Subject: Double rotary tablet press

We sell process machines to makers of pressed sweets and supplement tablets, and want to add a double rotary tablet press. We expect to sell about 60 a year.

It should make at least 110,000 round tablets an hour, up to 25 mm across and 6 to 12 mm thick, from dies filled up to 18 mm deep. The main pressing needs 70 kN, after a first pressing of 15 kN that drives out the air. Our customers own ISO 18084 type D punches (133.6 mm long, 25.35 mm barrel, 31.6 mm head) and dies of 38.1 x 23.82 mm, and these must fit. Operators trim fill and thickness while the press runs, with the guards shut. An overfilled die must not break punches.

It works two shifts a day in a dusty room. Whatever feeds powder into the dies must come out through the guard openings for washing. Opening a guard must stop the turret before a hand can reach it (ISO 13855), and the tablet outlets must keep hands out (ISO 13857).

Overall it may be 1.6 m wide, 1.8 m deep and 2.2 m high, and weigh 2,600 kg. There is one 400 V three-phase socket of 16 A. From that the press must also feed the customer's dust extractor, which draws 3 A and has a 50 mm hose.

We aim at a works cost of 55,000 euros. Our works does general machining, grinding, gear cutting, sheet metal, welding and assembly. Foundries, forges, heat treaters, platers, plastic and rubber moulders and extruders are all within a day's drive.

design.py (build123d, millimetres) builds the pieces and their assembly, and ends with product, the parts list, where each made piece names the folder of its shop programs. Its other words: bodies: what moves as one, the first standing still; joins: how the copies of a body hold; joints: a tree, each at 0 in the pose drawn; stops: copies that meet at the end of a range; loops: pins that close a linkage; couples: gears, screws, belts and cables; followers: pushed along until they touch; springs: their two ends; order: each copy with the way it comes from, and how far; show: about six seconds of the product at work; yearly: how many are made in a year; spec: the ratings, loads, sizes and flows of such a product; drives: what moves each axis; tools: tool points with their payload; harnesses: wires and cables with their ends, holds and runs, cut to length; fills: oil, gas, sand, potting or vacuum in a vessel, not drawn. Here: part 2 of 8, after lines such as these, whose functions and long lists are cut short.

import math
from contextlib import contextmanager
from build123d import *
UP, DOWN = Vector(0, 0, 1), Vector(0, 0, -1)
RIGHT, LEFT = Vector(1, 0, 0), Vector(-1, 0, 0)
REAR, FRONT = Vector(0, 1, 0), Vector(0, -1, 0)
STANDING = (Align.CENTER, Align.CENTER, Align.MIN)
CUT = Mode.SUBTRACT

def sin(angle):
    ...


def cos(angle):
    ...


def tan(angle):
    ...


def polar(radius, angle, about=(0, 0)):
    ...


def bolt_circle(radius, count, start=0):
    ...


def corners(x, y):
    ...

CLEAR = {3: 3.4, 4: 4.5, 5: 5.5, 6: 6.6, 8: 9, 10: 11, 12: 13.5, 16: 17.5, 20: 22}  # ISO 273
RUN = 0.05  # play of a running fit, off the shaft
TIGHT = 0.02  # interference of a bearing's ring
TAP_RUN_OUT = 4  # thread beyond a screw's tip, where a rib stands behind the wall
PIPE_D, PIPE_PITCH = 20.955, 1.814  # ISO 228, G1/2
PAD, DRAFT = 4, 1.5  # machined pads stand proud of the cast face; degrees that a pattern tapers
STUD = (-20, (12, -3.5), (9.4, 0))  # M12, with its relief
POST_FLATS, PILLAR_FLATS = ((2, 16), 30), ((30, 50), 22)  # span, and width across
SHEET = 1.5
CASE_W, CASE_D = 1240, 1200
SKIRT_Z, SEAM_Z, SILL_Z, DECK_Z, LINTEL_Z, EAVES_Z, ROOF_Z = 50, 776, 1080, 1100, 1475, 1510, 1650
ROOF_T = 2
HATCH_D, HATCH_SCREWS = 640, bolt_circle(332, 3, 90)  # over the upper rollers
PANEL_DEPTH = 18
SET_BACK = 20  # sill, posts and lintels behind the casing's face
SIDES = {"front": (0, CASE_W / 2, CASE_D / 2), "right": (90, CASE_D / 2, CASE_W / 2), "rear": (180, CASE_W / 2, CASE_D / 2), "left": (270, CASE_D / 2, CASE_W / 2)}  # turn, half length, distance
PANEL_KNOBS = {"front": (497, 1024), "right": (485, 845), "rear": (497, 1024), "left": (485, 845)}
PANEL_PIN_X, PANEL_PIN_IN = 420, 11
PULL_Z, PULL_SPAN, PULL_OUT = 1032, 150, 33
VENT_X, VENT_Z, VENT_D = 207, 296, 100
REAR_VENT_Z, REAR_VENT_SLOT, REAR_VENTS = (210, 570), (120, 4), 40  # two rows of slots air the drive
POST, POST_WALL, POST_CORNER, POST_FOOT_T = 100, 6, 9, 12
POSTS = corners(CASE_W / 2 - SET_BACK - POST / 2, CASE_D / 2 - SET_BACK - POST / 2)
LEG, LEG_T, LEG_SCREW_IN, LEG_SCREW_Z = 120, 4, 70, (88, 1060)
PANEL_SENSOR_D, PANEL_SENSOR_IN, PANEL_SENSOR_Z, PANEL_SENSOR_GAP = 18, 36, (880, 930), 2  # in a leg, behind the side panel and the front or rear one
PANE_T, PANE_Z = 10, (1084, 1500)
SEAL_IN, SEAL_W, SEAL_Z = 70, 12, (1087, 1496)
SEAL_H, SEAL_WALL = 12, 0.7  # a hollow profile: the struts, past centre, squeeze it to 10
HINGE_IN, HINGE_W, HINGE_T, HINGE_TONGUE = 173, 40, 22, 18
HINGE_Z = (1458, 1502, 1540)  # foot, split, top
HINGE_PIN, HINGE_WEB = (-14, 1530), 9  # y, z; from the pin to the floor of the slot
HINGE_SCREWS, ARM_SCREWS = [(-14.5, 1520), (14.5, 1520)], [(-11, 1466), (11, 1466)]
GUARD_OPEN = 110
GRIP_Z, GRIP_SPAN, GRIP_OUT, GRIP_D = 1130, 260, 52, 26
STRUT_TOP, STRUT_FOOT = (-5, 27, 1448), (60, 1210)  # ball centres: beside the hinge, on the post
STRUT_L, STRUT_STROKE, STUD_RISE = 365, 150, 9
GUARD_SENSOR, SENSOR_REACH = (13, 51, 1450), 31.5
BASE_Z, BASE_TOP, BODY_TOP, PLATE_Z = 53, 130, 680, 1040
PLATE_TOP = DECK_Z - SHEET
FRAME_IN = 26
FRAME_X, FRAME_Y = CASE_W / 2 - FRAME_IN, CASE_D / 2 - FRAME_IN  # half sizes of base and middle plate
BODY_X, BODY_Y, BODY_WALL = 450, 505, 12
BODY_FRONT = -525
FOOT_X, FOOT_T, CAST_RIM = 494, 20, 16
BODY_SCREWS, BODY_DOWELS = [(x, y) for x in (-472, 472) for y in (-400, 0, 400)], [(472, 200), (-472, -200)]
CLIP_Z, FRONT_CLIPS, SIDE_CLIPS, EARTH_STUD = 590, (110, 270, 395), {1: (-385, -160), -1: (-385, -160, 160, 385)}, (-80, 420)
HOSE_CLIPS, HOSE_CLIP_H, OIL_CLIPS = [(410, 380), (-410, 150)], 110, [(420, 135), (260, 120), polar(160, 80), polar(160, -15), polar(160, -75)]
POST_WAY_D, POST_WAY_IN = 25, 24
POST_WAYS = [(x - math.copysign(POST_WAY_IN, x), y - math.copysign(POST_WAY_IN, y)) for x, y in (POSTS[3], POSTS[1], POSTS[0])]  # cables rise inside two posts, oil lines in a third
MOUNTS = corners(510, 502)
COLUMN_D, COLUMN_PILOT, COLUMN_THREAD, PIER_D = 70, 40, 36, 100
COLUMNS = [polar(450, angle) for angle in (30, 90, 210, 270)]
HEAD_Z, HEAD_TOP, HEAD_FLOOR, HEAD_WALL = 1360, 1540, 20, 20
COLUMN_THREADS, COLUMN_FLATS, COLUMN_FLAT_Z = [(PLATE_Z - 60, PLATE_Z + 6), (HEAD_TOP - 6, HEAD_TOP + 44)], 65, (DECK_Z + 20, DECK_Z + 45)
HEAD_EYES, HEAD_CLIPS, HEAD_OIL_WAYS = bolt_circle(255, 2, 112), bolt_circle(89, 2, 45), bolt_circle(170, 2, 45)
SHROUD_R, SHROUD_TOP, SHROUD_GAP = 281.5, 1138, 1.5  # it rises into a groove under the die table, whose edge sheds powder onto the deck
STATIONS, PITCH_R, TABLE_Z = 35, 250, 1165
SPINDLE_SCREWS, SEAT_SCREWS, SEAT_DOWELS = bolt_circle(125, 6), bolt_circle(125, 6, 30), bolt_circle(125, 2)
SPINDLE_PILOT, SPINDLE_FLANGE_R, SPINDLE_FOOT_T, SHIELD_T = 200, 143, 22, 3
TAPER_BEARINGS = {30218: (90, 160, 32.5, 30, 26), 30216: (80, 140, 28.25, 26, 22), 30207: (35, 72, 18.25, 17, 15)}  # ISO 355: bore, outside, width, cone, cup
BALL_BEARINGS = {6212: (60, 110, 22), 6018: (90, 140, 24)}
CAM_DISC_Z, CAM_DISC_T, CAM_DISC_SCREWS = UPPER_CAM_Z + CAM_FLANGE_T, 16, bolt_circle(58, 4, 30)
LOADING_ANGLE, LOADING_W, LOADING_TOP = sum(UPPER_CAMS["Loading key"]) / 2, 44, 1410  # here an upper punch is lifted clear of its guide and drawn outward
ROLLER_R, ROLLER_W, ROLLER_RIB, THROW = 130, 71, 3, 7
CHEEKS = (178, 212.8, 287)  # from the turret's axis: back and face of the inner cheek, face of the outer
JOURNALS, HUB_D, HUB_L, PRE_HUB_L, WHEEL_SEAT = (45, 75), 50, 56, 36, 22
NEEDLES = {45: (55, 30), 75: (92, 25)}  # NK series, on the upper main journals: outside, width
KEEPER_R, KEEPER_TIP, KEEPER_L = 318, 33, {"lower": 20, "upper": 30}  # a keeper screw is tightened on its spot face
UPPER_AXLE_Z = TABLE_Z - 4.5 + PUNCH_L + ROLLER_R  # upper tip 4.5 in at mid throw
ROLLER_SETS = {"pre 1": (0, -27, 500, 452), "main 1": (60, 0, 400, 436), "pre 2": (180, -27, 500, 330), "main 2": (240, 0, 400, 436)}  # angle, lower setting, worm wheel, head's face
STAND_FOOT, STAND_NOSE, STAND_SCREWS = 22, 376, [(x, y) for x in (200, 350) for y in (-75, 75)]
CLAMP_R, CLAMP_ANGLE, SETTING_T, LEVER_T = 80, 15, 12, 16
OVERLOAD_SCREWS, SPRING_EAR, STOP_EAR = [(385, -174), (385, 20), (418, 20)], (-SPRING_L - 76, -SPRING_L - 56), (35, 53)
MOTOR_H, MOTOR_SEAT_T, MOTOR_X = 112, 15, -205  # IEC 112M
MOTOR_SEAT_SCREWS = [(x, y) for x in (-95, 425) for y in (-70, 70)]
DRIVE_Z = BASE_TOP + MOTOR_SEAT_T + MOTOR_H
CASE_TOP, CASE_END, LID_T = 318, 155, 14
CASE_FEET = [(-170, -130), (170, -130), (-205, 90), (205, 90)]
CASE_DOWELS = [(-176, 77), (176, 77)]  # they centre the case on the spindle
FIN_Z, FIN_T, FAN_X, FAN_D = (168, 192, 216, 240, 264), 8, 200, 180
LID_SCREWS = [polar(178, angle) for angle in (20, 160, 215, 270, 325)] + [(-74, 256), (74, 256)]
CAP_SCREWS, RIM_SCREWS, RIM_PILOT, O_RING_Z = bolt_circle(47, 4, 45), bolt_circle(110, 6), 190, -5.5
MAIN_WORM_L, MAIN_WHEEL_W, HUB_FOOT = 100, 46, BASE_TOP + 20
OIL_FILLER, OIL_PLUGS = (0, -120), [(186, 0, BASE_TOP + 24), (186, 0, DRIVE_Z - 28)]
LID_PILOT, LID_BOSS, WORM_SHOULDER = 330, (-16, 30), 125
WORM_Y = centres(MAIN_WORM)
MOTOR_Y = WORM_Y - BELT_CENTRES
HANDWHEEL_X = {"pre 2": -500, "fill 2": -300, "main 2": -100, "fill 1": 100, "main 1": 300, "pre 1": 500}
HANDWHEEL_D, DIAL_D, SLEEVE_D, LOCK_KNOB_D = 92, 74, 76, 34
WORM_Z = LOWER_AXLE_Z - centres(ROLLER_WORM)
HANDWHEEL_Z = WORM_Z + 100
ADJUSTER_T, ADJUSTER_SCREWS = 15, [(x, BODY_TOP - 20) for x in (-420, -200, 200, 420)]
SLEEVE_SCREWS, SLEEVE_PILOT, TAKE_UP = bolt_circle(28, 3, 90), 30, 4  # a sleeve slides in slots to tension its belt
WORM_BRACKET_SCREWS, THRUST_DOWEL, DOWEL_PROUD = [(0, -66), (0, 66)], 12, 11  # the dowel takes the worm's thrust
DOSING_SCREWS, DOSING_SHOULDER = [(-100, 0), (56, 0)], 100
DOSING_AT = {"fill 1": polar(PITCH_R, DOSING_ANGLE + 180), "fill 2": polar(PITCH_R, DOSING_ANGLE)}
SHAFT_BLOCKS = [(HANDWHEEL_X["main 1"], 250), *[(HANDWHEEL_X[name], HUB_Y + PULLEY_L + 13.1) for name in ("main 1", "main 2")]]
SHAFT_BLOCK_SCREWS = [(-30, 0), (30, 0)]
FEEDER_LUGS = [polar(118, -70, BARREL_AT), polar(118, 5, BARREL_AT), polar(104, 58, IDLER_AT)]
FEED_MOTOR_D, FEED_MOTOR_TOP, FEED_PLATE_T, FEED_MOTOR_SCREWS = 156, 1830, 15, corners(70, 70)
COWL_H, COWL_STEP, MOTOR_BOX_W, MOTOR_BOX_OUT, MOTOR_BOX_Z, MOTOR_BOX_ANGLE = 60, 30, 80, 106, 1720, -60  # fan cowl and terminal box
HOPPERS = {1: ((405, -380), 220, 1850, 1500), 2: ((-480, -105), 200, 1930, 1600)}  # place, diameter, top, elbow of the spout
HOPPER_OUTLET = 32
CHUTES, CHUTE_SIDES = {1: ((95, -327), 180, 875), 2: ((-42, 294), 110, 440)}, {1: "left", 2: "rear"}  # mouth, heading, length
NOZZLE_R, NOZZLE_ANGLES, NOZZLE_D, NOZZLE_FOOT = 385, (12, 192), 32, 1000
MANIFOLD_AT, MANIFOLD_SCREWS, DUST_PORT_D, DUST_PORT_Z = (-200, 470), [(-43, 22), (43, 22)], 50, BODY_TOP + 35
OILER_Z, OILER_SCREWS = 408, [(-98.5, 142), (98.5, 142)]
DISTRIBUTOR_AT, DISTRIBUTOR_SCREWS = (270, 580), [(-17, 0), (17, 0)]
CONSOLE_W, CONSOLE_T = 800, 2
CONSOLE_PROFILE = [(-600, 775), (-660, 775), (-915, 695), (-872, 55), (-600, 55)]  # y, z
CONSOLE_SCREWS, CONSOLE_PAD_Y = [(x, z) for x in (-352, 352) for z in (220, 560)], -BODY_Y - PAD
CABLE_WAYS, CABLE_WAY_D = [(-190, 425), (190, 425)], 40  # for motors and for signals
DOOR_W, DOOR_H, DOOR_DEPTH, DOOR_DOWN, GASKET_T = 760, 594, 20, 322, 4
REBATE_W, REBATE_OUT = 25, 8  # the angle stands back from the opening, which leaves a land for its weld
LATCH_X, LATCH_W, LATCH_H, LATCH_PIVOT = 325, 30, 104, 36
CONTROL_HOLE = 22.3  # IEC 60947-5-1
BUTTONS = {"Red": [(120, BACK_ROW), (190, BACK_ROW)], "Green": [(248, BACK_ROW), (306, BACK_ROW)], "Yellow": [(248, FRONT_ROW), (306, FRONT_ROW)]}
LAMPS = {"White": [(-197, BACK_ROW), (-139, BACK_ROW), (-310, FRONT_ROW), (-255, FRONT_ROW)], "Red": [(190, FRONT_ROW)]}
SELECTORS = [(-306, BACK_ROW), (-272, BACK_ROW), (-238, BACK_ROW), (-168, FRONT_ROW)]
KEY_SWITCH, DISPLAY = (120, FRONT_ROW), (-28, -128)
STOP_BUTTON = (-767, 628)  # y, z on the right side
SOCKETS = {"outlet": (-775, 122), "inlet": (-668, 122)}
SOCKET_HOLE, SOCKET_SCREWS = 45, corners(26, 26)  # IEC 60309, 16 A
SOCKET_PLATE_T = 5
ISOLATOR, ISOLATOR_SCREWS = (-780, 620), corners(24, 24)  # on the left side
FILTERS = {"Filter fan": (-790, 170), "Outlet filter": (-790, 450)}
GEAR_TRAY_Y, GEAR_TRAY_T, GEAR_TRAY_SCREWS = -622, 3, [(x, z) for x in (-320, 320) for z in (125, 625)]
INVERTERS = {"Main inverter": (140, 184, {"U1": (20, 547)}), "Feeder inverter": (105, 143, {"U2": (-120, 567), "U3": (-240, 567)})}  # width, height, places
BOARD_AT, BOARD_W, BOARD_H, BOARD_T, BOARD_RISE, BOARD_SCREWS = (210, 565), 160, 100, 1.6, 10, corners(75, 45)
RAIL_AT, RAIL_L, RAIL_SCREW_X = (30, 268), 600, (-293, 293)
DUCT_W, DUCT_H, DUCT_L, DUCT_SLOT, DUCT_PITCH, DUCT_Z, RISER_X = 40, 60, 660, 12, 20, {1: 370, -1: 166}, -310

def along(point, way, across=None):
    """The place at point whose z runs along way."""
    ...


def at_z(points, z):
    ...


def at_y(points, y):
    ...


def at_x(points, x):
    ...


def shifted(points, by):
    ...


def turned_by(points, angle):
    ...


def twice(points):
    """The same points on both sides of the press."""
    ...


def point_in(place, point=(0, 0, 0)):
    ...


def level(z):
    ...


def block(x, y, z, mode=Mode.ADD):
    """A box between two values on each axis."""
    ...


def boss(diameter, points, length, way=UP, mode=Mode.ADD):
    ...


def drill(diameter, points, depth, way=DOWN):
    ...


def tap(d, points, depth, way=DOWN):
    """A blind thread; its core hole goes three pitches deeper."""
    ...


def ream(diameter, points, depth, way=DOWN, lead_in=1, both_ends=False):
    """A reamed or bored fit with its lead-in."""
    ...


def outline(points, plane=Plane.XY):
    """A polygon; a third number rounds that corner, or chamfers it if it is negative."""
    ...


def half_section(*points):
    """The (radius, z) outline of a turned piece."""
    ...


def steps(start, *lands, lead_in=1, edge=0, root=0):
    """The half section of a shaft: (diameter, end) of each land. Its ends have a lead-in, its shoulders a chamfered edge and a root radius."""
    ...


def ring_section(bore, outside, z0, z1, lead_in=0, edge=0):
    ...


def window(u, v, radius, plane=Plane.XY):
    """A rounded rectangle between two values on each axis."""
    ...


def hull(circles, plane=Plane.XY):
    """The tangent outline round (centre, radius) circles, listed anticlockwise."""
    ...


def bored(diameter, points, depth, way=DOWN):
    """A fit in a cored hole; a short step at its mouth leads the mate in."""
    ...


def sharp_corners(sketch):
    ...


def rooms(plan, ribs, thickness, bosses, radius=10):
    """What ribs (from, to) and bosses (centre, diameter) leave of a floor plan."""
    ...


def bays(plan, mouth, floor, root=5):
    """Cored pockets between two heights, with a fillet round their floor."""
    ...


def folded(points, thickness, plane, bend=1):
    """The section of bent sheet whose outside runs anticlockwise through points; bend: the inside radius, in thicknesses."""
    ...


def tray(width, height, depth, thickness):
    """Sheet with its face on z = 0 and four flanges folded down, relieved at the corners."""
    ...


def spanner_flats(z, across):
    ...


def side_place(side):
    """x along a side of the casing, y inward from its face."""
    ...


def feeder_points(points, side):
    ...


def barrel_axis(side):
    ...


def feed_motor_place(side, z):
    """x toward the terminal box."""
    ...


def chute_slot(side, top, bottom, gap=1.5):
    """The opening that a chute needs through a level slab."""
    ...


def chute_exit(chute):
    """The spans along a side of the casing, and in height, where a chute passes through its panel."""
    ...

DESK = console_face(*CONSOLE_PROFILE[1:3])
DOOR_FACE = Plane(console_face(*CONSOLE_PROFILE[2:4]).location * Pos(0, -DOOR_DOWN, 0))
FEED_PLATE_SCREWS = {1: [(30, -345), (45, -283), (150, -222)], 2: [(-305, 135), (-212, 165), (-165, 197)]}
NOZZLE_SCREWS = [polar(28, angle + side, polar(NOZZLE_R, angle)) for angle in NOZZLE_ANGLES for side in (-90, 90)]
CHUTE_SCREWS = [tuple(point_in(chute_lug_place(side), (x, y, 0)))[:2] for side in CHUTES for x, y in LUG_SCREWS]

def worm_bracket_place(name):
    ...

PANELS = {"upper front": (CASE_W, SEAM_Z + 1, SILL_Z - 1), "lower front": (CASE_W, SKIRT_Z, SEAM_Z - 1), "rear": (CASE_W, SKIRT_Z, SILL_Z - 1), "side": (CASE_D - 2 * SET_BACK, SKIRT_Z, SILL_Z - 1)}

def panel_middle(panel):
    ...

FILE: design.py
def panel_tray(panel):
    width, bottom, top = PANELS[panel]
    tray(width, top - bottom, PANEL_DEPTH, SHEET)
    if bottom == SKIRT_Z:
        drill(6.6, [(x, (bottom - top) / 2, -PANEL_PIN_IN) for x in (-PANEL_PIN_X, PANEL_PIN_X)], SHEET, REAR)


def panel_holes(panel, diameter, points):
    drill(diameter, [(x, z - panel_middle(panel), 0) for x, z in points], SHEET)


def both_sides(x, z):
    return [(-x, z), (x, z)]


def chute_opening(panel, chute):
    across, heights = chute_exit(chute)
    extrude(window(across, [z - panel_middle(panel) for z in heights], 3), -SHEET, mode=CUT)


def make_upper_front_panel():
    with BuildPart() as panel:
        panel_tray("upper front")
        panel_holes("upper front", SLEEVE_D + TAKE_UP, [(x, HANDWHEEL_Z) for x in HANDWHEEL_X.values()])
        panel_holes("upper front", CLEAR[8], both_sides(*PANEL_KNOBS["front"]))
    return panel.part


def make_lower_front_panel():
    with BuildPart() as panel:
        panel_tray("lower front")
        panel_holes("lower front", CLEAR[10], CONSOLE_SCREWS)
        panel_holes("lower front", CABLE_WAY_D, CABLE_WAYS)
    return panel.part


def make_rear_panel():
    with BuildPart() as panel:
        panel_tray("rear")
        panel_holes("rear", CLEAR[8], both_sides(*PANEL_KNOBS["rear"]))
        panel_holes("rear", DUST_PORT_D + 10, [(-MANIFOLD_AT[0], DUST_PORT_Z - 3)])
        chute_opening("rear", 2)
        with BuildSketch():
            with Locations(*[(0, z - panel_middle("rear")) for z in REAR_VENT_Z]):
                with GridLocations(16, 0, REAR_VENTS, 1):
                    SlotOverall(*REAR_VENT_SLOT, rotation=90)
        extrude(amount=-SHEET, mode=CUT)
    return panel.part


def make_right_panel():
    with BuildPart() as panel:
        panel_tray("side")
        panel_holes("side", CLEAR[8], both_sides(*PANEL_KNOBS["right"]))
        panel_holes("side", CLEAR[5], both_sides(PULL_SPAN / 2, PULL_Z))
        vane = Edge.make_three_point_arc(polar(14, 0), polar(32, 20), polar(VENT_D / 2, 48))
        with BuildSketch():
            with Locations(*both_sides(VENT_X, VENT_Z - panel_middle("side"))):
                with PolarLocations(0, 10):
                    SlotArc(vane, 3)  # swirl vents
        extrude(amount=-SHEET, mode=CUT)
    return panel.part


def make_left_panel():
    with BuildPart() as panel:
        add(make_right_panel())
        chute_opening("side", 1)
    return panel.part


def make_left_leg():
    """Wraps a corner of base and middle plate, which lies at the origin."""
    with BuildPart() as leg:
        extrude(folded([(LEG_T, LEG_T - LEG), (LEG_T, LEG_T), (LEG_T - LEG, LEG_T)], LEG_T, level(LEG_SCREW_Z[0] - 25)), LEG_SCREW_Z[1] - LEG_SCREW_Z[0] + 50)
        drill(CLEAR[10], [(0, -LEG_SCREW_IN, z) for z in LEG_SCREW_Z], LEG_T, RIGHT)
        drill(CLEAR[10], [(-LEG_SCREW_IN, 0, z) for z in LEG_SCREW_Z], LEG_T, REAR)
        extrude(window((-LEG - 20, HANDWHEEL_X["pre 1"] + 28 - FRAME_X), (WORM_Z - 28, HANDWHEEL_Z + 28), 15, Plane.XZ), -LEG_T, mode=CUT)  # clears the adjusters' sleeves
    return leg.part


def panel_sensor_places():
    """On the inside of a right leg's two flanges, with x down."""
    return [along((0, -PANEL_SENSOR_IN, PANEL_SENSOR_Z[0]), RIGHT, DOWN), along((PANEL_SENSOR_IN, 0, PANEL_SENSOR_Z[1]), FRONT, DOWN)]


def make_right_leg():
    with BuildPart() as leg:
        mirror(make_left_leg(), Plane.YZ)
        with Locations(*panel_sensor_places()):
            drill(PANEL_SENSOR_D, [(0, 0, 0)], LEG_T)  # M18 x 1
    return leg.part


def make_panel_boss():
    length = CASE_W / 2 - FRAME_X - LEG_T - SHEET
    with BuildPart() as stud:
        revolve(ring_section(8, 20, 0, length))  # M8
    return stud.part


def make_deck():
    with BuildPart() as deck:
        tray(CASE_W - 2 * SET_BACK, CASE_D - 2 * SET_BACK, DECK_Z - SILL_Z, SHEET)
        drill(2 * SHROUD_R, [(0, 0, 0)], SHEET)
        drill(91, at_z(COLUMNS, 0), SHEET)
        drill(POST_WAY_D + 2, at_z(POST_WAYS, 0), SHEET)
        drill(CLEAR[12], at_z(POSTS + feeder_points(FEEDER_LUGS, 1) + feeder_points(FEEDER_LUGS, 2), 0), SHEET)
        drill(NOZZLE_D + 2, at_z([polar(NOZZLE_R, angle) for angle in NOZZLE_ANGLES], 0), SHEET)
        drill(CLEAR[6], at_z(NOZZLE_SCREWS + CHUTE_SCREWS, 0), SHEET)
        for side in CHUTES:
            extrude(chute_slot(side, DECK_Z, PLATE_TOP), -SHEET, mode=CUT)
    return deck.part


def make_shroud():
    with BuildPart() as shroud:
        revolve(ring_section(2 * SHROUD_R, 2 * (SHROUD_R + SHEET), 0, SHROUD_TOP - DECK_Z))
    return shroud.part


def make_corner_post():
    """Its +x and +y faces look outward."""
    half, inner, stud = POST / 2, POST / 2 - POST_WALL, POST / 2 + SET_BACK - STRUT_FOOT[0]
    with BuildPart() as post:
        extrude(window((-half, half), (-half, half), POST_CORNER), EAVES_Z - DECK_Z)
        extrude(window((-inner, inner), (-inner, inner), POST_CORNER - POST_WALL), EAVES_Z - DECK_Z, mode=CUT)
        drill(6, [(-half, stud, STRUT_FOOT[1] - DECK_Z)], POST_WALL, RIGHT)  # M6 for the struts' ball studs
        drill(6, [(stud, -half, STRUT_FOOT[1] - DECK_Z)], POST_WALL, REAR)
    return post.part


def make_post_foot():
    inner = POST / 2 - POST_WALL
    with BuildPart() as foot:
        extrude(window((-inner, inner), (-inner, inner), 5), POST_FOOT_T)
        drill(12, [(0, 0, 0)], POST_FOOT_T, UP)  # M12
        drill(POST_WAY_D, [(-POST_WAY_IN, -POST_WAY_IN, 0)], POST_FOOT_T, UP)
    return foot.part


def lintel(side):
    half, height = SIDES[side][1] - SET_BACK - POST, EAVES_Z - LINTEL_Z
    with BuildPart() as tube:
        extrude(window((0, height), (0, height), 3, Plane.YZ), half, both=True)
        extrude(window((2, height - 2), (2, height - 2), 1, Plane.YZ), half, both=True, mode=CUT)
    return tube.part


def make_front_lintel():
    return lintel("front")


def make_side_lintel():
    return lintel("right")


def hinge_points(side, points):
    return [(x + hand * (SIDES[side][1] - HINGE_IN), z) for hand in (-1, 1) for x, z in points]


def roof_rail(side, short):
    with BuildPart() as rail:
        extrude(outline([(0, 0), (30, 0), (30, 3), (3, 3), (3, 30), (0, 30)], Plane.YZ), SIDES[side][1] - short, both=True)
        drill(CLEAR[5], [(x, 0, z - EAVES_Z) for x, z in hinge_points(side, HINGE_SCREWS)], 3, REAR)
    return rail.part


def make_front_roof_rail():
    return roof_rail("front", 3)


def make_side_roof_rail():
    return roof_rail("right", 33)


def roof_nuts():
    return HATCH_SCREWS + [point for side, (centre, *_) in HOPPERS.items() for point in shifted(hopper_screws(side), centre)]


def make_roof_hatch():
    with BuildPart() as hatch:
        boss(HATCH_D + 50, [(0, 0, 0)], ROOF_T)
        drill(CLEAR[6], at_z(HATCH_SCREWS, 0), ROOF_T, UP)
    return hatch.part


def make_roof():
    with BuildPart() as roof:
        tray(CASE_W, CASE_D, ROOF_Z - EAVES_Z, ROOF_T)
        for side in SIDES:
            with Locations(side_place(side)):
                drill(CLEAR[5], [(x, 0, z - ROOF_Z) for x, z in hinge_points(side, HINGE_SCREWS)], ROOF_T, REAR)
        drill(HATCH_D, [(0, 0, 0)], ROOF_T)
        drill(8.7, at_z(roof_nuts(), 0), ROOF_T)  # clinch nuts M6
        for side, (centre, diameter, _, _) in HOPPERS.items():
            drill(diameter - 20, [(*centre, 0)], ROOF_T)
            drill(FEED_MOTOR_D + 10, [(*barrel_axis(side), 0)], ROOF_T)
            extrude(window((0, MOTOR_BOX_OUT + 5), (-MOTOR_BOX_W / 2 - 3, MOTOR_BOX_W / 2 + 3), 4, Plane(feed_motor_place(side, 0))), -ROOF_T, mode=CUT)  # the motor's terminal box passes
    return roof.part


# ---------------------------------------------------------------- Guards


def pane(side):
    half = SIDES[side][1] - PANE_T - 2
    with BuildPart() as sheet:
        extrude(window((-half, half), (0, PANE_Z[1] - PANE_Z[0]), 4), -PANE_T)
        drill(CLEAR[6], [(x, z - PANE_Z[0], 0) for x, z in hinge_points(side, ARM_SCREWS)], PANE_T)
        drill(CLEAR[8], at_z(both_sides(GRIP_SPAN / 2, GRIP_Z - PANE_Z[0]), 0), PANE_T)
    return sheet.part


def make_front_pane():
    return pane("front")


def make_side_pane():
    return pane("right")


def guard_seal(side):
    half, height = SIDES[side][1] - SEAL_IN, SEAL_Z[1] - SEAL_Z[0]
    with BuildPart() as seal:
        extrude(window((-half, half), (0, height), 16), -SEAL_H)
        extrude(window((SEAL_W - half, half - SEAL_W), (SEAL_W, height - SEAL_W), 5), -SEAL_H, mode=CUT)
    return seal.part


def make_front_seal():
    return guard_seal("front")


def make_side_seal():
    return guard_seal("right")


def make_hinge_block():
    """The fixed half, about its pin along x."""
    back, (_, split, top) = -HINGE_PIN[0], [z - HINGE_PIN[1] for z in HINGE_Z]
    with BuildPart() as hinge:
        extrude(outline([(back, split + 0.5), (back, top), (back - HINGE_T, top, 2), (back - HINGE_T, split + 0.5, 2)], Plane.YZ), HINGE_W / 2, both=True)
        block((-HINGE_TONGUE / 2, HINGE_TONGUE / 2), (back - HINGE_T, HINGE_WEB), (split, top), CUT)
        drill(8, [(-HINGE_W / 2, 0, 0)], HINGE_W, RIGHT)
        tap(5, [(x, back, z - HINGE_PIN[1]) for x, z in HINGE_SCREWS], 10, FRONT)
    return hinge.part


def make_hinge_arm():
    """The moving half, about its pin along x."""
    back, (foot, split, _) = -HINGE_PIN[0], [z - HINGE_PIN[1] for z in HINGE_Z]
    eye, half = HINGE_T - back, HINGE_TONGUE / 2 - 0.1
    with BuildPart() as arm:
        extrude(outline([(back, foot), (back, split - 0.5), (-eye, split - 0.5), (-eye, foot, 3)], Plane.YZ), HINGE_W / 2, both=True)
        block((-half, half), (-eye, eye), (split - 0.5, 0))
        boss(2 * eye, [(-half, 0, 0)], 2 * half, RIGHT)
        nose = [(-eye, (HINGE_WEB + eye * cos(GUARD_OPEN)) / sin(GUARD_OPEN)), polar(HINGE_WEB, GUARD_OPEN), polar(eye, GUARD_OPEN - math.degrees(math.acos(eye / HINGE_WEB)))]
        extrude(outline([(0, 0), (-eye, 0), *nose], Plane.YZ), half, both=True)  # meets the block's web when the guard is open
        drill(8.1, [(-half, 0, 0)], 2 * half, RIGHT)
        tap(6, [(x, back, z - HINGE_PIN[1]) for x, z in ARM_SCREWS], 14, FRONT)
    return arm.part


def make_right_strut_lug():
    """Backs the pane behind a hinge; z = 0 at the ball stud."""
    ear, reach = STRUT_TOP[0] - STUD_RISE, STRUT_TOP[1] - PANE_T
    with BuildPart() as lug:
        block((-HINGE_W / 2, HINGE_W / 2), (0, 8), (-8, 25))
        extrude(outline([(0, -8), (reach + 8, -8, 5), (reach + 8, 8, 5), (8, 8, 4.5), (8, 25), (0, 25)], Plane.YZ.offset(ear)), -HINGE_W / 2 - ear)
        drill(6, [(ear, reach, 0)], 8, LEFT)  # M6
        drill(CLEAR[6], [(x, 0, z - STRUT_TOP[2]) for x, z in ARM_SCREWS], 8, REAR)
    return lug.part


def make_left_strut_lug():
    with BuildPart() as lug:
        mirror(make_right_strut_lug(), Plane.YZ)
    return lug.part


def make_sensor_tab():
    neck, top = -GUARD_SENSOR[0], LINTEL_Z - GUARD_SENSOR[2]
    with BuildPart() as tab:
        extrude(outline([(neck - 5, -10, 4), (11, -10, 4), (11, 10, 4), (neck + 5, 10, 2), (neck + 5, top), (neck - 5, top)]), 4)
        drill(12, [(0, 0, 4)], 4)  # M12 x 1
    return tab.part


# ---------------------------------------------------------------- Hoppers


def hopper_screws(side):
    return bolt_circle(HOPPERS[side][1] / 2 + 12, 3)


def hopper_shell(side):
    _, diameter, top, _ = HOPPERS[side]
    with BuildPart() as shell:
        revolve(ring_section(diameter - 2 * SHEET, diameter, 3, top - ROOF_Z))
    return shell.part


def hopper_rim(side):
    with BuildPart() as rim:
        Torus(HOPPERS[side][1] / 2 + 3, 3)
    return rim.part


def hopper_flange(side):
    diameter = HOPPERS[side][1]
    with BuildPart() as flange:
        revolve(ring_section(diameter - 16, diameter + 44, 0, 3))
        drill(CLEAR[6], at_z(hopper_screws(side), 3), 3)
    return flange.part


def hopper_cone(side):
    """A spun 60 degree funnel, z = 0 at its outlet."""
    nose, mouth = 20, HOPPERS[side][1] / 2 - SHEET
    rim = (mouth, (mouth - nose) * tan(60))
    with BuildPart() as cone:
        revolve(half_section((HOPPER_OUTLET / 2, 0), (nose, 0, 3.5 + SHEET), rim, polar(SHEET, 150, rim), (nose - SHEET * tan(30), SHEET, 3.5), (HOPPER_OUTLET / 2, SHEET)))
    return cone.part


def make_large_hopper_shell():
    return hopper_shell(1)


def make_small_hopper_shell():
    return hopper_shell(2)


def make_large_hopper_rim():
    return hopper_rim(1)


def make_small_hopper_rim():
    return hopper_rim(2)


def make_large_hopper_flange():
    return hopper_flange(1)


def make_small_hopper_flange():
    return hopper_flange(2)


def make_large_hopper_cone():
    return hopper_cone(1)


def make_small_hopper_cone():
    return hopper_cone(2)


# ---------------------------------------------------------------- Console


def control_holes(points, z):
    drill(CONTROL_HOLE, at_z(points, z), CONSOLE_T)
    with Locations(*points):
        block((-1.6, 1.6), (0, 24.1 - CONTROL_HOLE / 2), (z - CONSOLE_T, z), CUT)  # locating notch


def make_console_shell():
    controls = [*sum(BUTTONS.values(), []), *sum(LAMPS.values(), []), *SELECTORS, KEY_SWITCH]
    with BuildPart() as shell:
        extrude(folded(CONSOLE_PROFILE, CONSOLE_T, Plane.YZ), CONSOLE_W / 2 - CONSOLE_T, both=True)
        extrude(window((-DOOR_W / 2 - 1, DOOR_W / 2 + 1), (-DOOR_H / 2 - 0.3, DOOR_H / 2 + 1), 1, DOOR_FACE), -CONSOLE_T, mode=CUT)
        with Locations(DESK):
            control_holes(controls, 0)
            with Locations(DISPLAY):
                block((-46, 46), (-22.5, 22.5), (-CONSOLE_T, 0), CUT)  # IEC 61554, 96 x 48
    return shell.part


def console_side():
    """The side's outline, with the casing's y and z as x and y."""
    return outline([CONSOLE_PROFILE[0], *[(*corner, 2 * CONSOLE_T) for corner in CONSOLE_PROFILE[1:-1]], CONSOLE_PROFILE[-1]])


def socket_holes(screw_d, thickness):
    for centre in SOCKETS.values():
        drill(SOCKET_HOLE, [(*centre, 0)], thickness, UP)
        drill(screw_d, at_z(shifted(SOCKET_SCREWS, centre), 0), thickness, UP)


def make_socket_plate():
    (front, z), (rear, _) = SOCKETS.values()
    with BuildPart() as plate:
        extrude(window((front - 33, rear + 33), (z - 33, z + 33), 5), SOCKET_PLATE_T)
        socket_holes(4, SOCKET_PLATE_T)  # M4
    return plate.part


def make_right_console_side():
    with BuildPart() as side:
        extrude(console_side(), CONSOLE_T)
        control_holes([STOP_BUTTON], CONSOLE_T)
        socket_holes(CLEAR[4], CONSOLE_T)
    return side.part


def make_left_console_side():
    with BuildPart() as side:
        extrude(console_side(), CONSOLE_T)
        drill(12, [(*ISOLATOR, 0)], CONSOLE_T, UP)
        drill(CLEAR[4], at_z(shifted(ISOLATOR_SCREWS, ISOLATOR), 0), CONSOLE_T, UP)
        with Locations(*FILTERS.values()):
            Box(124, 124, CONSOLE_T, align=STANDING, mode=CUT)
    return side.part


def make_console_back():
    half = CONSOLE_W / 2 - CONSOLE_T
    with BuildPart() as back:
        block((-half, half), (CONSOLE_PROFILE[-1][1] + CONSOLE_T, CONSOLE_PROFILE[0][1] - CONSOLE_T), (0, CONSOLE_T))
        drill(CLEAR[10], at_z(CONSOLE_SCREWS, 0), CONSOLE_T, UP)
        drill(CABLE_WAY_D, at_z(CABLE_WAYS, 0), CONSOLE_T, UP)
    return back.part


def door_rebate(length):
    with BuildPart() as angle:
        extrude(outline([(0, 0), (REBATE_W, 0), (REBATE_W, CONSOLE_T), (CONSOLE_T, CONSOLE_T), (CONSOLE_T, DOOR_DEPTH), (0, DOOR_DEPTH)], Plane.YZ), length / 2, both=True)
    return angle.part


def make_level_rebate():
    return door_rebate(DOOR_W + 2 * REBATE_OUT)


def make_upright_rebate():
    return door_rebate(DOOR_H - 38)


def make_door_gasket():
    with BuildPart() as gasket:
        for inset, mode in ((-0.2, Mode.ADD), (12, CUT)):
            extrude(window((inset - DOOR_W / 2, DOOR_W / 2 - inset), (inset - DOOR_H / 2, DOOR_H / 2 - inset), 2), GASKET_T, mode=mode)
    return gasket.part


def make_console_door():
    with BuildPart() as door:
        tray(DOOR_W, DOOR_H, DOOR_DEPTH + 2 - 0.7 * GASKET_T, SHEET)
        for x in (-LATCH_X, LATCH_X):
            extrude(window((x - LATCH_W / 2 + 3, x + LATCH_W / 2 - 3), (3 - LATCH_H / 2, LATCH_H / 2 - 3), 2), -SHEET, mode=CUT)
    return door.part


def make_console_pillar():
    length = CASE_D / 2 - SHEET + CONSOLE_PAD_Y
    with BuildPart() as pillar:
        revolve(steps(*STUD, (25, length), edge=0.5))
        tap(10, [(0, 0, length)], 22)
        spanner_flats(*PILLAR_FLATS)
    return pillar.part


def make_tray_boss():
    with BuildPart() as stud:
        revolve(ring_section(8, 16, 0, -GEAR_TRAY_Y - CASE_D / 2 - CONSOLE_T))  # M8
    return stud.part


def inverter_screws(width, height):
    return corners(width / 2 - 7, height / 2 - 6) if width > 120 else corners(width / 2 - 6, height / 2 - 6)[::2]


RAIL_SCREWS = shifted([(x, 0) for x in RAIL_SCREW_X], RAIL_AT)
DUCTS = {"Level duct": (DUCT_L, (-280, 0, 280), [Pos(0, z) for z in DUCT_Z.values()]), "Upright duct": (DUCT_Z[1] - DUCT_Z[-1] - DUCT_W, (-60, 60), [Pos(RISER_X, RAIL_AT[1]) * Rot(0, 0, 90)])}  # length, screws, places
DUCT_SCREWS = [tuple(point_in(place, (x, 0, 0)))[:2] for _, holes, places in DUCTS.values() for place in places for x in holes]


def make_mounting_plate():
    holes = [point for width, height, places in INVERTERS.values() for place in places.values() for point in shifted(inverter_screws(width, height), place)]
    with BuildPart() as plate:
        extrude(window((-340, 340), (105, 645), 5), GEAR_TRAY_T)
        drill(CLEAR[8], at_z(GEAR_TRAY_SCREWS, 0), GEAR_TRAY_T, UP)
        drill(4, at_z(holes + RAIL_SCREWS + DUCT_SCREWS, 0), GEAR_TRAY_T, UP)  # M4
        drill(3, at_z(shifted(BOARD_SCREWS, BOARD_AT), 0), GEAR_TRAY_T, UP)  # M3
        drill(CABLE_WAY_D + 25, at_z(CABLE_WAYS, 0), GEAR_TRAY_T, UP)
    return plate.part


def make_control_board():
    with BuildPart() as board:
        extrude(window((-BOARD_W / 2, BOARD_W / 2), (-BOARD_H / 2, BOARD_H / 2), 2), BOARD_T)
        drill(3.2, at_z(BOARD_SCREWS, 0), BOARD_T, UP)
    return board.part


# ---------------------------------------------------------------- Frame
# The large castings and the turret keep the machine's heights, about the turret's axis.


def frame_plan(inset):
    return window((inset - FRAME_X, FRAME_X - inset), (inset - FRAME_Y, FRAME_Y - inset), 12)


def frame_slab(bottom, top):
    """Base and middle plate have pads for the legs at their corners."""
    extrude(Pos(0, 0, bottom) * frame_plan(PAD), top - bottom)
    for x, y in corners(1, 1):
        extrude(window((x * (FRAME_X - LEG), x * FRAME_X), (y * (FRAME_Y - LEG), y * FRAME_Y), 12, level(bottom)), top - bottom)


def leg_threads(z):
    with Locations(*[side_place(side) * Pos(point) for side, (_, half, _) in SIDES.items() for point in at_y(both_sides(half - FRAME_IN - LEG_SCREW_IN, z), FRAME_IN)]):
        tap(10, [(0, 0, 0)], CAST_RIM + TAP_RUN_OUT, REAR)


def ledge_places():
    """The panels stand on these ledges of the base."""
    return [side_place(side) * Pos(x, 0, SKIRT_Z) for side in SIDES for x in (-PANEL_PIN_X, PANEL_PIN_X)]


def base_casting():
    rim, top, under_wall = BASE_Z + PAD, BASE_TOP - PAD, BODY_X - BODY_WALL / 2
    ribs = [((x, -FRAME_Y), (x, FRAME_Y)) for x in (-under_wall, 0, under_wall)] + [both_sides(FRAME_X, y) for y in (-240, 240)]
    ribs += [[(math.copysign(reach, x), y) for reach in (under_wall, FRAME_X)] for x, y in MOUNTS]
    with BuildPart() as base:
        frame_slab(rim, top)
        bays(rooms(frame_plan(CAST_RIM), ribs, 10, [(mount, 70) for mount in MOUNTS]), rim, top - 12)
        boss(70, at_z(MOUNTS, BASE_Z), BASE_TOP - BASE_Z)
        boss(36, at_z(CASE_FEET + CASE_DOWELS + shifted(MOTOR_SEAT_SCREWS, (MOTOR_X, MOTOR_Y)), BASE_TOP), 32, DOWN)
        boss(50, at_z(BODY_SCREWS + BODY_DOWELS, top), 30, DOWN)
        for side in (-1, 1):
            extrude(window((side * (BODY_X - BODY_WALL), side * FOOT_X), (-450, 450), 10, level(top)), PAD)  # pads for the body
        revolve(ring_section(290, 350, top, BASE_TOP))  # for the gear case
        extrude(window((MOTOR_X + 50, MOTOR_X + 230), (MOTOR_Y - 110, MOTOR_Y + 110), 10, level(top)), PAD)  # for the motor's seat
        with Locations(*ledge_places()):
            block((-15, 15), (2, FRAME_IN + CAST_RIM), (-12, 0))
            block((-15, 15), (FRAME_IN + PAD, FRAME_IN + CAST_RIM), (0, rim - SKIRT_Z))
    return base.part


def make_base():
    with BuildPart() as base:
        add(base_casting())
        with Locations(*ledge_places()):
            ream(6, [(0, PANEL_PIN_IN, 0)], 12, lead_in=0.5)
        leg_threads(LEG_SCREW_Z[0])
        drill(CLEAR[20], at_z(MOUNTS, BASE_TOP), BASE_TOP - BASE_Z)
        drill(16, at_z(BODY_SCREWS, BASE_TOP), 34)  # M16, also for lifting eyes
        ream(12, at_z(BODY_DOWELS, BASE_TOP), 21)
        ream(12, at_z(CASE_DOWELS, BASE_TOP), 14)
        drill(12, at_z(CASE_FEET, BASE_TOP), 32)  # M12
        drill(10, at_z(shifted(MOTOR_SEAT_SCREWS, (MOTOR_X, MOTOR_Y)), BASE_TOP), 32)  # M10
    return base.part


def body_ribs():
    """They lead each lower roller's load to the piers on both sides of it."""
    angle = ROLLER_SETS["main 1"][0]
    u, v = turned_by(COLUMNS, -angle)[1]
    main = [[(-u, v), (u, v)], [(u, -v), (u, v)], [(PITCH_R, -v), (PITCH_R, v)], [(PITCH_R, 0), (600, 0)]]
    return [turned_by(rib, angle + half) for rib in main for half in (0, 180)] + [turned_by([(v / sin(angle), 0), (BODY_X, 0)], half) for half in (0, 180)]

def body_casting():
    inner_x, inner_y, top = BODY_X - BODY_WALL, BODY_Y - BODY_WALL, BODY_TOP - PAD
    inside, ceiling, lintel = window((-inner_x, inner_x), (-inner_y, inner_y), 18), top - 16, top - 136
    with BuildPart() as body:
        extrude(window((-BODY_X, BODY_X), (-BODY_Y, BODY_Y), 30, level(BASE_TOP)), top - BASE_TOP)
        extrude(window((-FOOT_X, FOOT_X), (-440, 440), 15, level(BASE_TOP)), FOOT_T + PAD)
        extrude(Pos(0, 0, BASE_TOP) * inside, lintel - BASE_TOP, mode=CUT)
        bays(rooms(inside, body_ribs(), 16, [(pier, PIER_D + 10) for pier in COLUMNS]), lintel, ceiling)
        for span in ((-410, -50), (50, 410)):
            extrude(window(span, (185, lintel - 10), 50, Plane.YZ), BODY_X, both=True, mode=CUT)
        for span in ((-320, -125), (125, 320)):
            extrude(window(span, (185, lintel - 10), 50, Plane.XZ), BODY_Y, both=True, mode=CUT)
        extrude(window((-528, 528), (-90, 90), 15, level(ceiling)), top - ceiling)  # shelves for the worm brackets
        block((-440, 440), (BODY_FRONT, -inner_y), (BODY_TOP - 45, top))  # pad for the adjuster plate
        boss(30, at_y(CONSOLE_SCREWS, CONSOLE_PAD_Y), 28, REAR)
        revolve(half_section((94, BODY_TOP), (146, BODY_TOP), (146, ceiling), (140, ceiling - 14, 4), (94, ceiling - 14)))  # seat of the spindle housing
        drill(188, [(0, 0, top)], top - ceiling)
        with Locations(*at_z(COLUMNS, top)):
            Cone(PIER_D / 2 + 3, PIER_D / 2, 12, align=STANDING)
        boss(PIER_D, at_z(COLUMNS, top), PLATE_Z - top)
        drill(64, at_z(COLUMNS, lintel), PLATE_Z - 70 - lintel, UP)  # the piers are cored
        with BuildSketch(level(top)):  # pads for stands, worm brackets, dosing units, shaft blocks and manifold
            for angle, _, worm, _ in ROLLER_SETS.values():
                add([window((CHEEKS[0] - 4, STAND_NOSE + 4), (-92, 92), 10), window((worm - 24, worm + 24), (-84, 84), 10)], rotation=angle)
            for centres, x, y in ((DOSING_AT.values(), (-116, 72), (-54, 54)), (SHAFT_BLOCKS, (-39, 39), (-14, 14)), ([MANIFOLD_AT], (-56, 56), (-38, 33))):
                add([Pos(*centre, 0) * window(x, y, 8) for centre in centres])
        extrude(amount=PAD)
    return body.part


def make_body():
    with BuildPart() as body:
        add(body_casting())
        for side in (-1, 1):
            block((side * (BODY_X + 6), side * FOOT_X), (-BODY_Y, BODY_Y), (BASE_TOP + FOOT_T, BASE_TOP + FOOT_T + PAD), CUT)
            drill(6, [(side * BODY_X, y, CLIP_Z) for y in SIDE_CLIPS[side]], BODY_WALL, LEFT * side)  # M6 for cable clips
        drill(CLEAR[16], at_z(BODY_SCREWS, BASE_TOP), FOOT_T, UP)
        ream(12, at_z(BODY_DOWELS, BASE_TOP), FOOT_T, UP)
        bored(SPINDLE_PILOT, [(0, 0, BODY_TOP)], 34)
        drill(COLUMN_THREAD, at_z(COLUMNS, PLATE_Z), 70)  # M36, also for lifting eyes
        drill(12, at_z(SPINDLE_SCREWS, BODY_TOP), 34)  # M12
        with Locations(*[Rot(0, 0, angle) for angle, *_ in ROLLER_SETS.values()]):
            tap(12, at_z(STAND_SCREWS, BODY_TOP), 24)
        with Locations(*map(worm_bracket_place, ROLLER_SETS)):
            tap(10, at_z(WORM_BRACKET_SCREWS, 0), 24)
            ream(THRUST_DOWEL, [(0, 0, 0)], THRUST_DOWEL + 2)
        tap(10, at_z([point for centre in DOSING_AT.values() for point in shifted(DOSING_SCREWS, centre)], BODY_TOP), 24)
        tap(8, at_z([point for centre in SHAFT_BLOCKS for point in shifted(SHAFT_BLOCK_SCREWS, centre)] + shifted(MANIFOLD_SCREWS, MANIFOLD_AT), BODY_TOP), 24)
        tap(6, at_z(HOSE_CLIPS + OIL_CLIPS, BODY_TOP - PAD), 24)
        tap(12, at_y(ADJUSTER_SCREWS, BODY_FRONT), 24, REAR)
        drill(12, at_y(CONSOLE_SCREWS, CONSOLE_PAD_Y), 28, REAR)  # M12
        drill(8, at_y([EARTH_STUD], -BODY_Y), BODY_WALL, REAR)  # M8
        tap(6, [(x * side, -BODY_Y, CLIP_Z) for x in FRONT_CLIPS for side in (-1, 1)], BODY_WALL, REAR)  # for cable clips
        tap(6, at_x(shifted(OILER_SCREWS, (0, OILER_Z)) + shifted(DISTRIBUTOR_SCREWS, DISTRIBUTOR_AT), BODY_X), BODY_WALL + TAP_RUN_OUT, LEFT)
    return body.part


def feeder_posts():
    return [point for side in HOPPERS for point in feeder_points(FEEDER_LUGS, side)]


def middle_plate_casting():
    rim = PLATE_Z + PAD
    ribs = [((0, -FRAME_Y), (0, FRAME_Y)), *[both_sides(FRAME_X, y) for _, y in COLUMNS[::2]]]
    with BuildPart() as plate:
        frame_slab(rim, PLATE_TOP)
        bays(rooms(frame_plan(CAST_RIM), ribs, 10, [((0, 0), 648), *[(column, 80) for column in COLUMNS]]), rim, PLATE_TOP - 14)
        boss(80, at_z(COLUMNS, PLATE_Z), PAD)
        boss(36, at_z(POSTS, PLATE_TOP), 24, DOWN)
        boss(30, at_z(feeder_posts(), PLATE_TOP), 40, DOWN)
        drill(624, [(0, 0, PLATE_TOP)], PLATE_TOP - rim)
        for side in CHUTES:
            extrude(Pos(0, 0, rim) * chute_slot(side, PLATE_TOP, rim, 3), PLATE_TOP - rim, mode=CUT)
    return plate.part


def make_middle_plate():
    with BuildPart() as plate:
        add(middle_plate_casting())
        ream(COLUMN_PILOT, at_z(COLUMNS, PLATE_TOP), PLATE_TOP - PLATE_Z, lead_in=2)
        drill(CLEAR[12], at_z(POSTS, PLATE_TOP), 24)
        drill(POST_WAY_D, at_z(POST_WAYS, PLATE_TOP), 24)
        tap(12, at_z(feeder_posts(), PLATE_TOP), 24)  # also for lifting eyes
        drill(NOZZLE_D + 2, at_z([polar(NOZZLE_R, angle) for angle in NOZZLE_ANGLES], PLATE_TOP), 24)
        tap(6, at_z(NOZZLE_SCREWS + CHUTE_SCREWS, PLATE_TOP), 16)
        leg_threads(LEG_SCREW_Z[1])
    return plate.part


def make_column():
    r, pilot, thread = COLUMN_D / 2, (COLUMN_PILOT - RUN) / 2, COLUMN_THREAD / 2
    (foot, _), (_, tip) = COLUMN_THREADS
    with BuildPart() as column:
        revolve(half_section((0, foot), (thread, foot, -2.5), (thread, PLATE_Z + 12), (pilot, PLATE_Z + 16), (pilot, PLATE_TOP, 1.5), (45, PLATE_TOP), (45, DECK_Z + 4), (r, DECK_Z + 16),
                             (r, HEAD_Z, -0.5), (pilot, HEAD_Z, 1.5), (pilot, HEAD_TOP - 16), (thread, HEAD_TOP - 12), (thread, tip, -2.5), (0, tip)))
        for side in (-1, 1):
            block((COLUMN_FLATS / 2 * side, r * side), (-20, 20), COLUMN_FLAT_Z, CUT)  # spanner flats
    return column.part


def roller_ways(inset=0):
    """The plan of the upper rollers' slots."""
    with BuildSketch(level(HEAD_Z)) as plan:
        for angle, *_ in ROLLER_SETS.values():
            add(window((CHEEKS[1] + inset, CHEEKS[2] - inset), (inset - ROLLER_R, ROLLER_R + 2 * THROW - inset), 16 - inset), rotation=angle)
        with Locations(*twice([polar(264, 31)])):  # where two slots meet
            Circle(24 - inset)
    return plan.sketch


def outer_bays():
    """The plan of the head's cored bays on both sides of the long eccentrics."""
    cheek, (right, main) = CHEEKS[2] + HEAD_WALL, [ROLLER_SETS[name][3] - HEAD_WALL for name in ("pre 1", "main 1")]
    beside_pre = [[(cheek, 12), (right, 12), (right, 160), (cheek, 160)], [(cheek, -12), (right, -12), (right, -220), (200, -220), (200, -150), (cheek, -150)]]
    beside_main = [[(cheek, 12), (main, 12), (main, 165), (350, 165), (330, 205), (cheek, 205)], [(cheek, -12), (main, -12), (main, -160), (cheek, -160)]]
    with BuildSketch() as plan:
        for name, shapes in (("pre 1", beside_pre), ("main 1", beside_main), ("main 2", beside_main)):
            add([outline([(*corner, 12) for corner in shape]) for shape in shapes], rotation=ROLLER_SETS[name][0])
    return plan.sketch


def loading_way():
    """The plan of the recess over the rear loading key."""
    return Rot(0, 0, LOADING_ANGLE) * window((PITCH_R - LOADING_W / 2, PITCH_R + 50), (-LOADING_W / 2, LOADING_W / 2), 18, level(HEAD_Z))


def head_bores(name):
    """For an upper eccentric's inner and outer journal. Those of the main rollers turn in needle bearings, so that the spring alone sets the overload."""
    return [NEEDLES[journal][0] - TIGHT for journal in JOURNALS] if name.startswith("main") else JOURNALS


def head_casting():
    height, floor = HEAD_TOP - HEAD_Z, HEAD_Z + HEAD_FLOOR - PAD
    right, main, left = [ROLLER_SETS[name][3] for name in ("pre 1", "main 1", "pre 2")]
    with BuildPart() as head:
        with BuildSketch(level(HEAD_Z)) as plan:
            add(outline([(right, -240, 15), (right, 225), polar(225, -30, polar(main, 60)), polar(225, 150, polar(main, 60)), (-55, 450), (-55, 290, 80), (-235, 174, 60), (-left, 152, 15), (-left, -140, 30),
                         (-410, -185), polar(225, 150, polar(main, 240)), polar(225, -30, polar(main, 240)), (50, -450), (50, -310, 60), (130, -240, 60)]))
            with Locations(*COLUMNS):
                Circle(62)
            fillet([corner for corner in sharp_corners(plan) if corner.X < right - 1], 18)
        extrude(amount=height)
        middle = outline(twice([(190, -154), (190, 110), (-39, 242)]))  # cored bays
        bays(rooms(middle, [twice([polar(260, angle)]) for angle in (0, 60, 120)], 18, [((0, 0), 196), (polar(PITCH_R, LOADING_ANGLE), LOADING_W + 2 * HEAD_WALL)], 12), HEAD_TOP, floor)
        drill(160, [(0, 0, HEAD_TOP)], height - HEAD_FLOOR)
        bays(outer_bays(), HEAD_TOP, floor)
        for angle, _, _, face in ROLLER_SETS.values():
            with Locations(Rot(0, 0, angle)):
                boss(124 if face == main else 112, [(PITCH_R, 0, UPPER_AXLE_Z)], face - PITCH_R, RIGHT)
                if face == main:
                    block((365, face), (-12, 38), (HEAD_TOP - 32, HEAD_TOP))  # seat of the overload bracket
                else:
                    boss(40, [(face, *polar(CLAMP_R, CLAMP_ANGLE, (0, UPPER_AXLE_Z)))], 36, LEFT)
        for name, (angle, *_) in ROLLER_SETS.items():
            with Locations(Rot(0, 0, angle)):
                boss(86, [(CHEEKS[0], 0, UPPER_AXLE_Z)], PITCH_R - CHEEKS[0], RIGHT)
                drill(head_bores(name)[1] - 2 * PAD, [(PITCH_R, 0, UPPER_AXLE_Z)], right - PITCH_R, RIGHT)
        extrude(roller_ways(PAD), height, mode=CUT)
    return head.part


def make_head():
    height = HEAD_TOP - HEAD_Z
    with BuildPart() as head:
        add(head_casting())
        extrude(roller_ways(), height, mode=CUT)
        extrude(loading_way(), LOADING_TOP - HEAD_Z, mode=CUT)
        for name, (angle, _, _, face) in ROLLER_SETS.items():
            with Locations(Rot(0, 0, angle)):
                bored(head_bores(name)[1], [(face, 0, UPPER_AXLE_Z)], face - PITCH_R, LEFT)
                ream(head_bores(name)[0], [(CHEEKS[1], 0, UPPER_AXLE_Z)], CHEEKS[1] - CHEEKS[0] + 3, LEFT)
                drill(10, [(KEEPER_R, 0, HEAD_Z)], 40, UP)  # M10 keeper
                drill(18, [(KEEPER_R, 0, UPPER_AXLE_Z - KEEPER_TIP - KEEPER_L["upper"])], 10)
                if name.startswith("main"):
                    tap(10, at_z(OVERLOAD_SCREWS, HEAD_TOP), 22)
                else:
                    tap(16, [(face, *polar(CLAMP_R, CLAMP_ANGLE, (0, UPPER_AXLE_Z)))], 22, LEFT)
        ream(COLUMN_PILOT, at_z(COLUMNS, HEAD_Z), height, UP, 2)
        drill(CLEAR[10], at_z(CAM_DISC_SCREWS, HEAD_Z), HEAD_FLOOR, UP)
        drill(8, at_z(HEAD_OIL_WAYS, HEAD_Z), HEAD_FLOOR, UP)
        tap(10, at_z(FEED_PLATE_SCREWS[1] + FEED_PLATE_SCREWS[2], HEAD_TOP), 24)
        tap(16, at_z(HEAD_EYES, HEAD_TOP), 32)  # for lifting eyes
        tap(6, at_z(HEAD_CLIPS, HEAD_TOP), 12)  # for cable clips
    return head.part


# ---------------------------------------------------------------- Main drive


def gear_case_outline(grow, z):
    with BuildSketch(level(z)) as sketch:
        Circle(162 + grow)
        with Locations((0, WORM_Y - 20)):
            RectangleRounded(126 + 2 * grow, 156 + 2 * grow, 10 + grow)
        fillet(sharp_corners(sketch), 36 - grow)
    return sketch.sketch


def gear_case_casting():
    floor = BASE_TOP + 12
    with BuildPart() as case:
        extrude(gear_case_outline(12, BASE_TOP), CASE_TOP - BASE_TOP)
        extrude(gear_case_outline(27, CASE_TOP), -20)  # flange
        boss(116, [(-CASE_END, WORM_Y, DRIVE_Z)], 2 * CASE_END, RIGHT)
        for foot in CASE_FEET:
            extrude(hull([((0, 0), 80), (foot, 20)], level(BASE_TOP)), FOOT_T + 2)
        with BuildSketch() as fin:
            add(gear_case_outline(34, 0))
            add(window((180, 250), (-30, 30), 5), mode=CUT)  # room for the oil plugs
        for z in FIN_Z:
            extrude(Pos(0, 0, z) * fin.sketch, FIN_T)
        boss(36, OIL_PLUGS, 26, LEFT)
        bays(gear_case_outline(0, 0), CASE_TOP, floor)
        revolve(half_section((63, floor), (86, floor), (82, floor + 32), (63, floor + 32)))
        drill(TAPER_BEARINGS[30207][1] - 2 * PAD, [(-CASE_END, WORM_Y, DRIVE_Z)], 2 * CASE_END, RIGHT)
    return case.part


def make_gear_case():
    _, outside, width = BALL_BEARINGS[6018]
    with BuildPart() as case:
        add(gear_case_casting())
        drill(LID_PILOT, [(0, 0, CASE_TOP)], 7)
        bored(outside - TIGHT, [(0, 0, HUB_FOOT + width)], width)
        for side in (-1, 1):
            bored(TAPER_BEARINGS[30207][1], [(side * CASE_END, WORM_Y, DRIVE_Z)], CASE_END, LEFT * side)
            tap(8, at_x(shifted(CAP_SCREWS, (WORM_Y, DRIVE_Z)), side * CASE_END), 18, LEFT * side)
        tap(8, at_z(LID_SCREWS, CASE_TOP), 23)
        drill(CLEAR[12], at_z(CASE_FEET, BASE_TOP), FOOT_T, UP)
        drill(24, at_z(CASE_FEET, BASE_TOP + FOOT_T), 2, UP)  # spot faces
        ream(12, at_z(CASE_DOWELS, BASE_TOP), 14, UP)
        drill(PIPE_D, OIL_PLUGS, 26, LEFT)  # drain and sight glass
    return case.part


def lid_casting():
    web = LID_T - 3
    with BuildPart() as lid:
        extrude(gear_case_outline(27, 0), web)
        revolve(half_section((LID_PILOT / 2 - 12, 0), (LID_PILOT / 2 - 10, -5), ((LID_PILOT - RUN) / 2, -5), ((LID_PILOT - RUN) / 2, 0)))
        revolve(half_section((0, LID_BOSS[0]), (80, LID_BOSS[0]), (84, 0), (84, web), (68, LID_BOSS[1]), (0, LID_BOSS[1])))
        boss(20, at_z(LID_SCREWS, web), LID_T - web)
        boss(36, [(*OIL_FILLER, web)], LID_T - web)
        extrude(window((-124, -92), (-27, 27), 5, level(web)), LID_T - web)  # for the speed sensor's bracket
        drill(88, [(0, 0, LID_BOSS[1])], LID_BOSS[1] - LID_BOSS[0])
    return lid.part
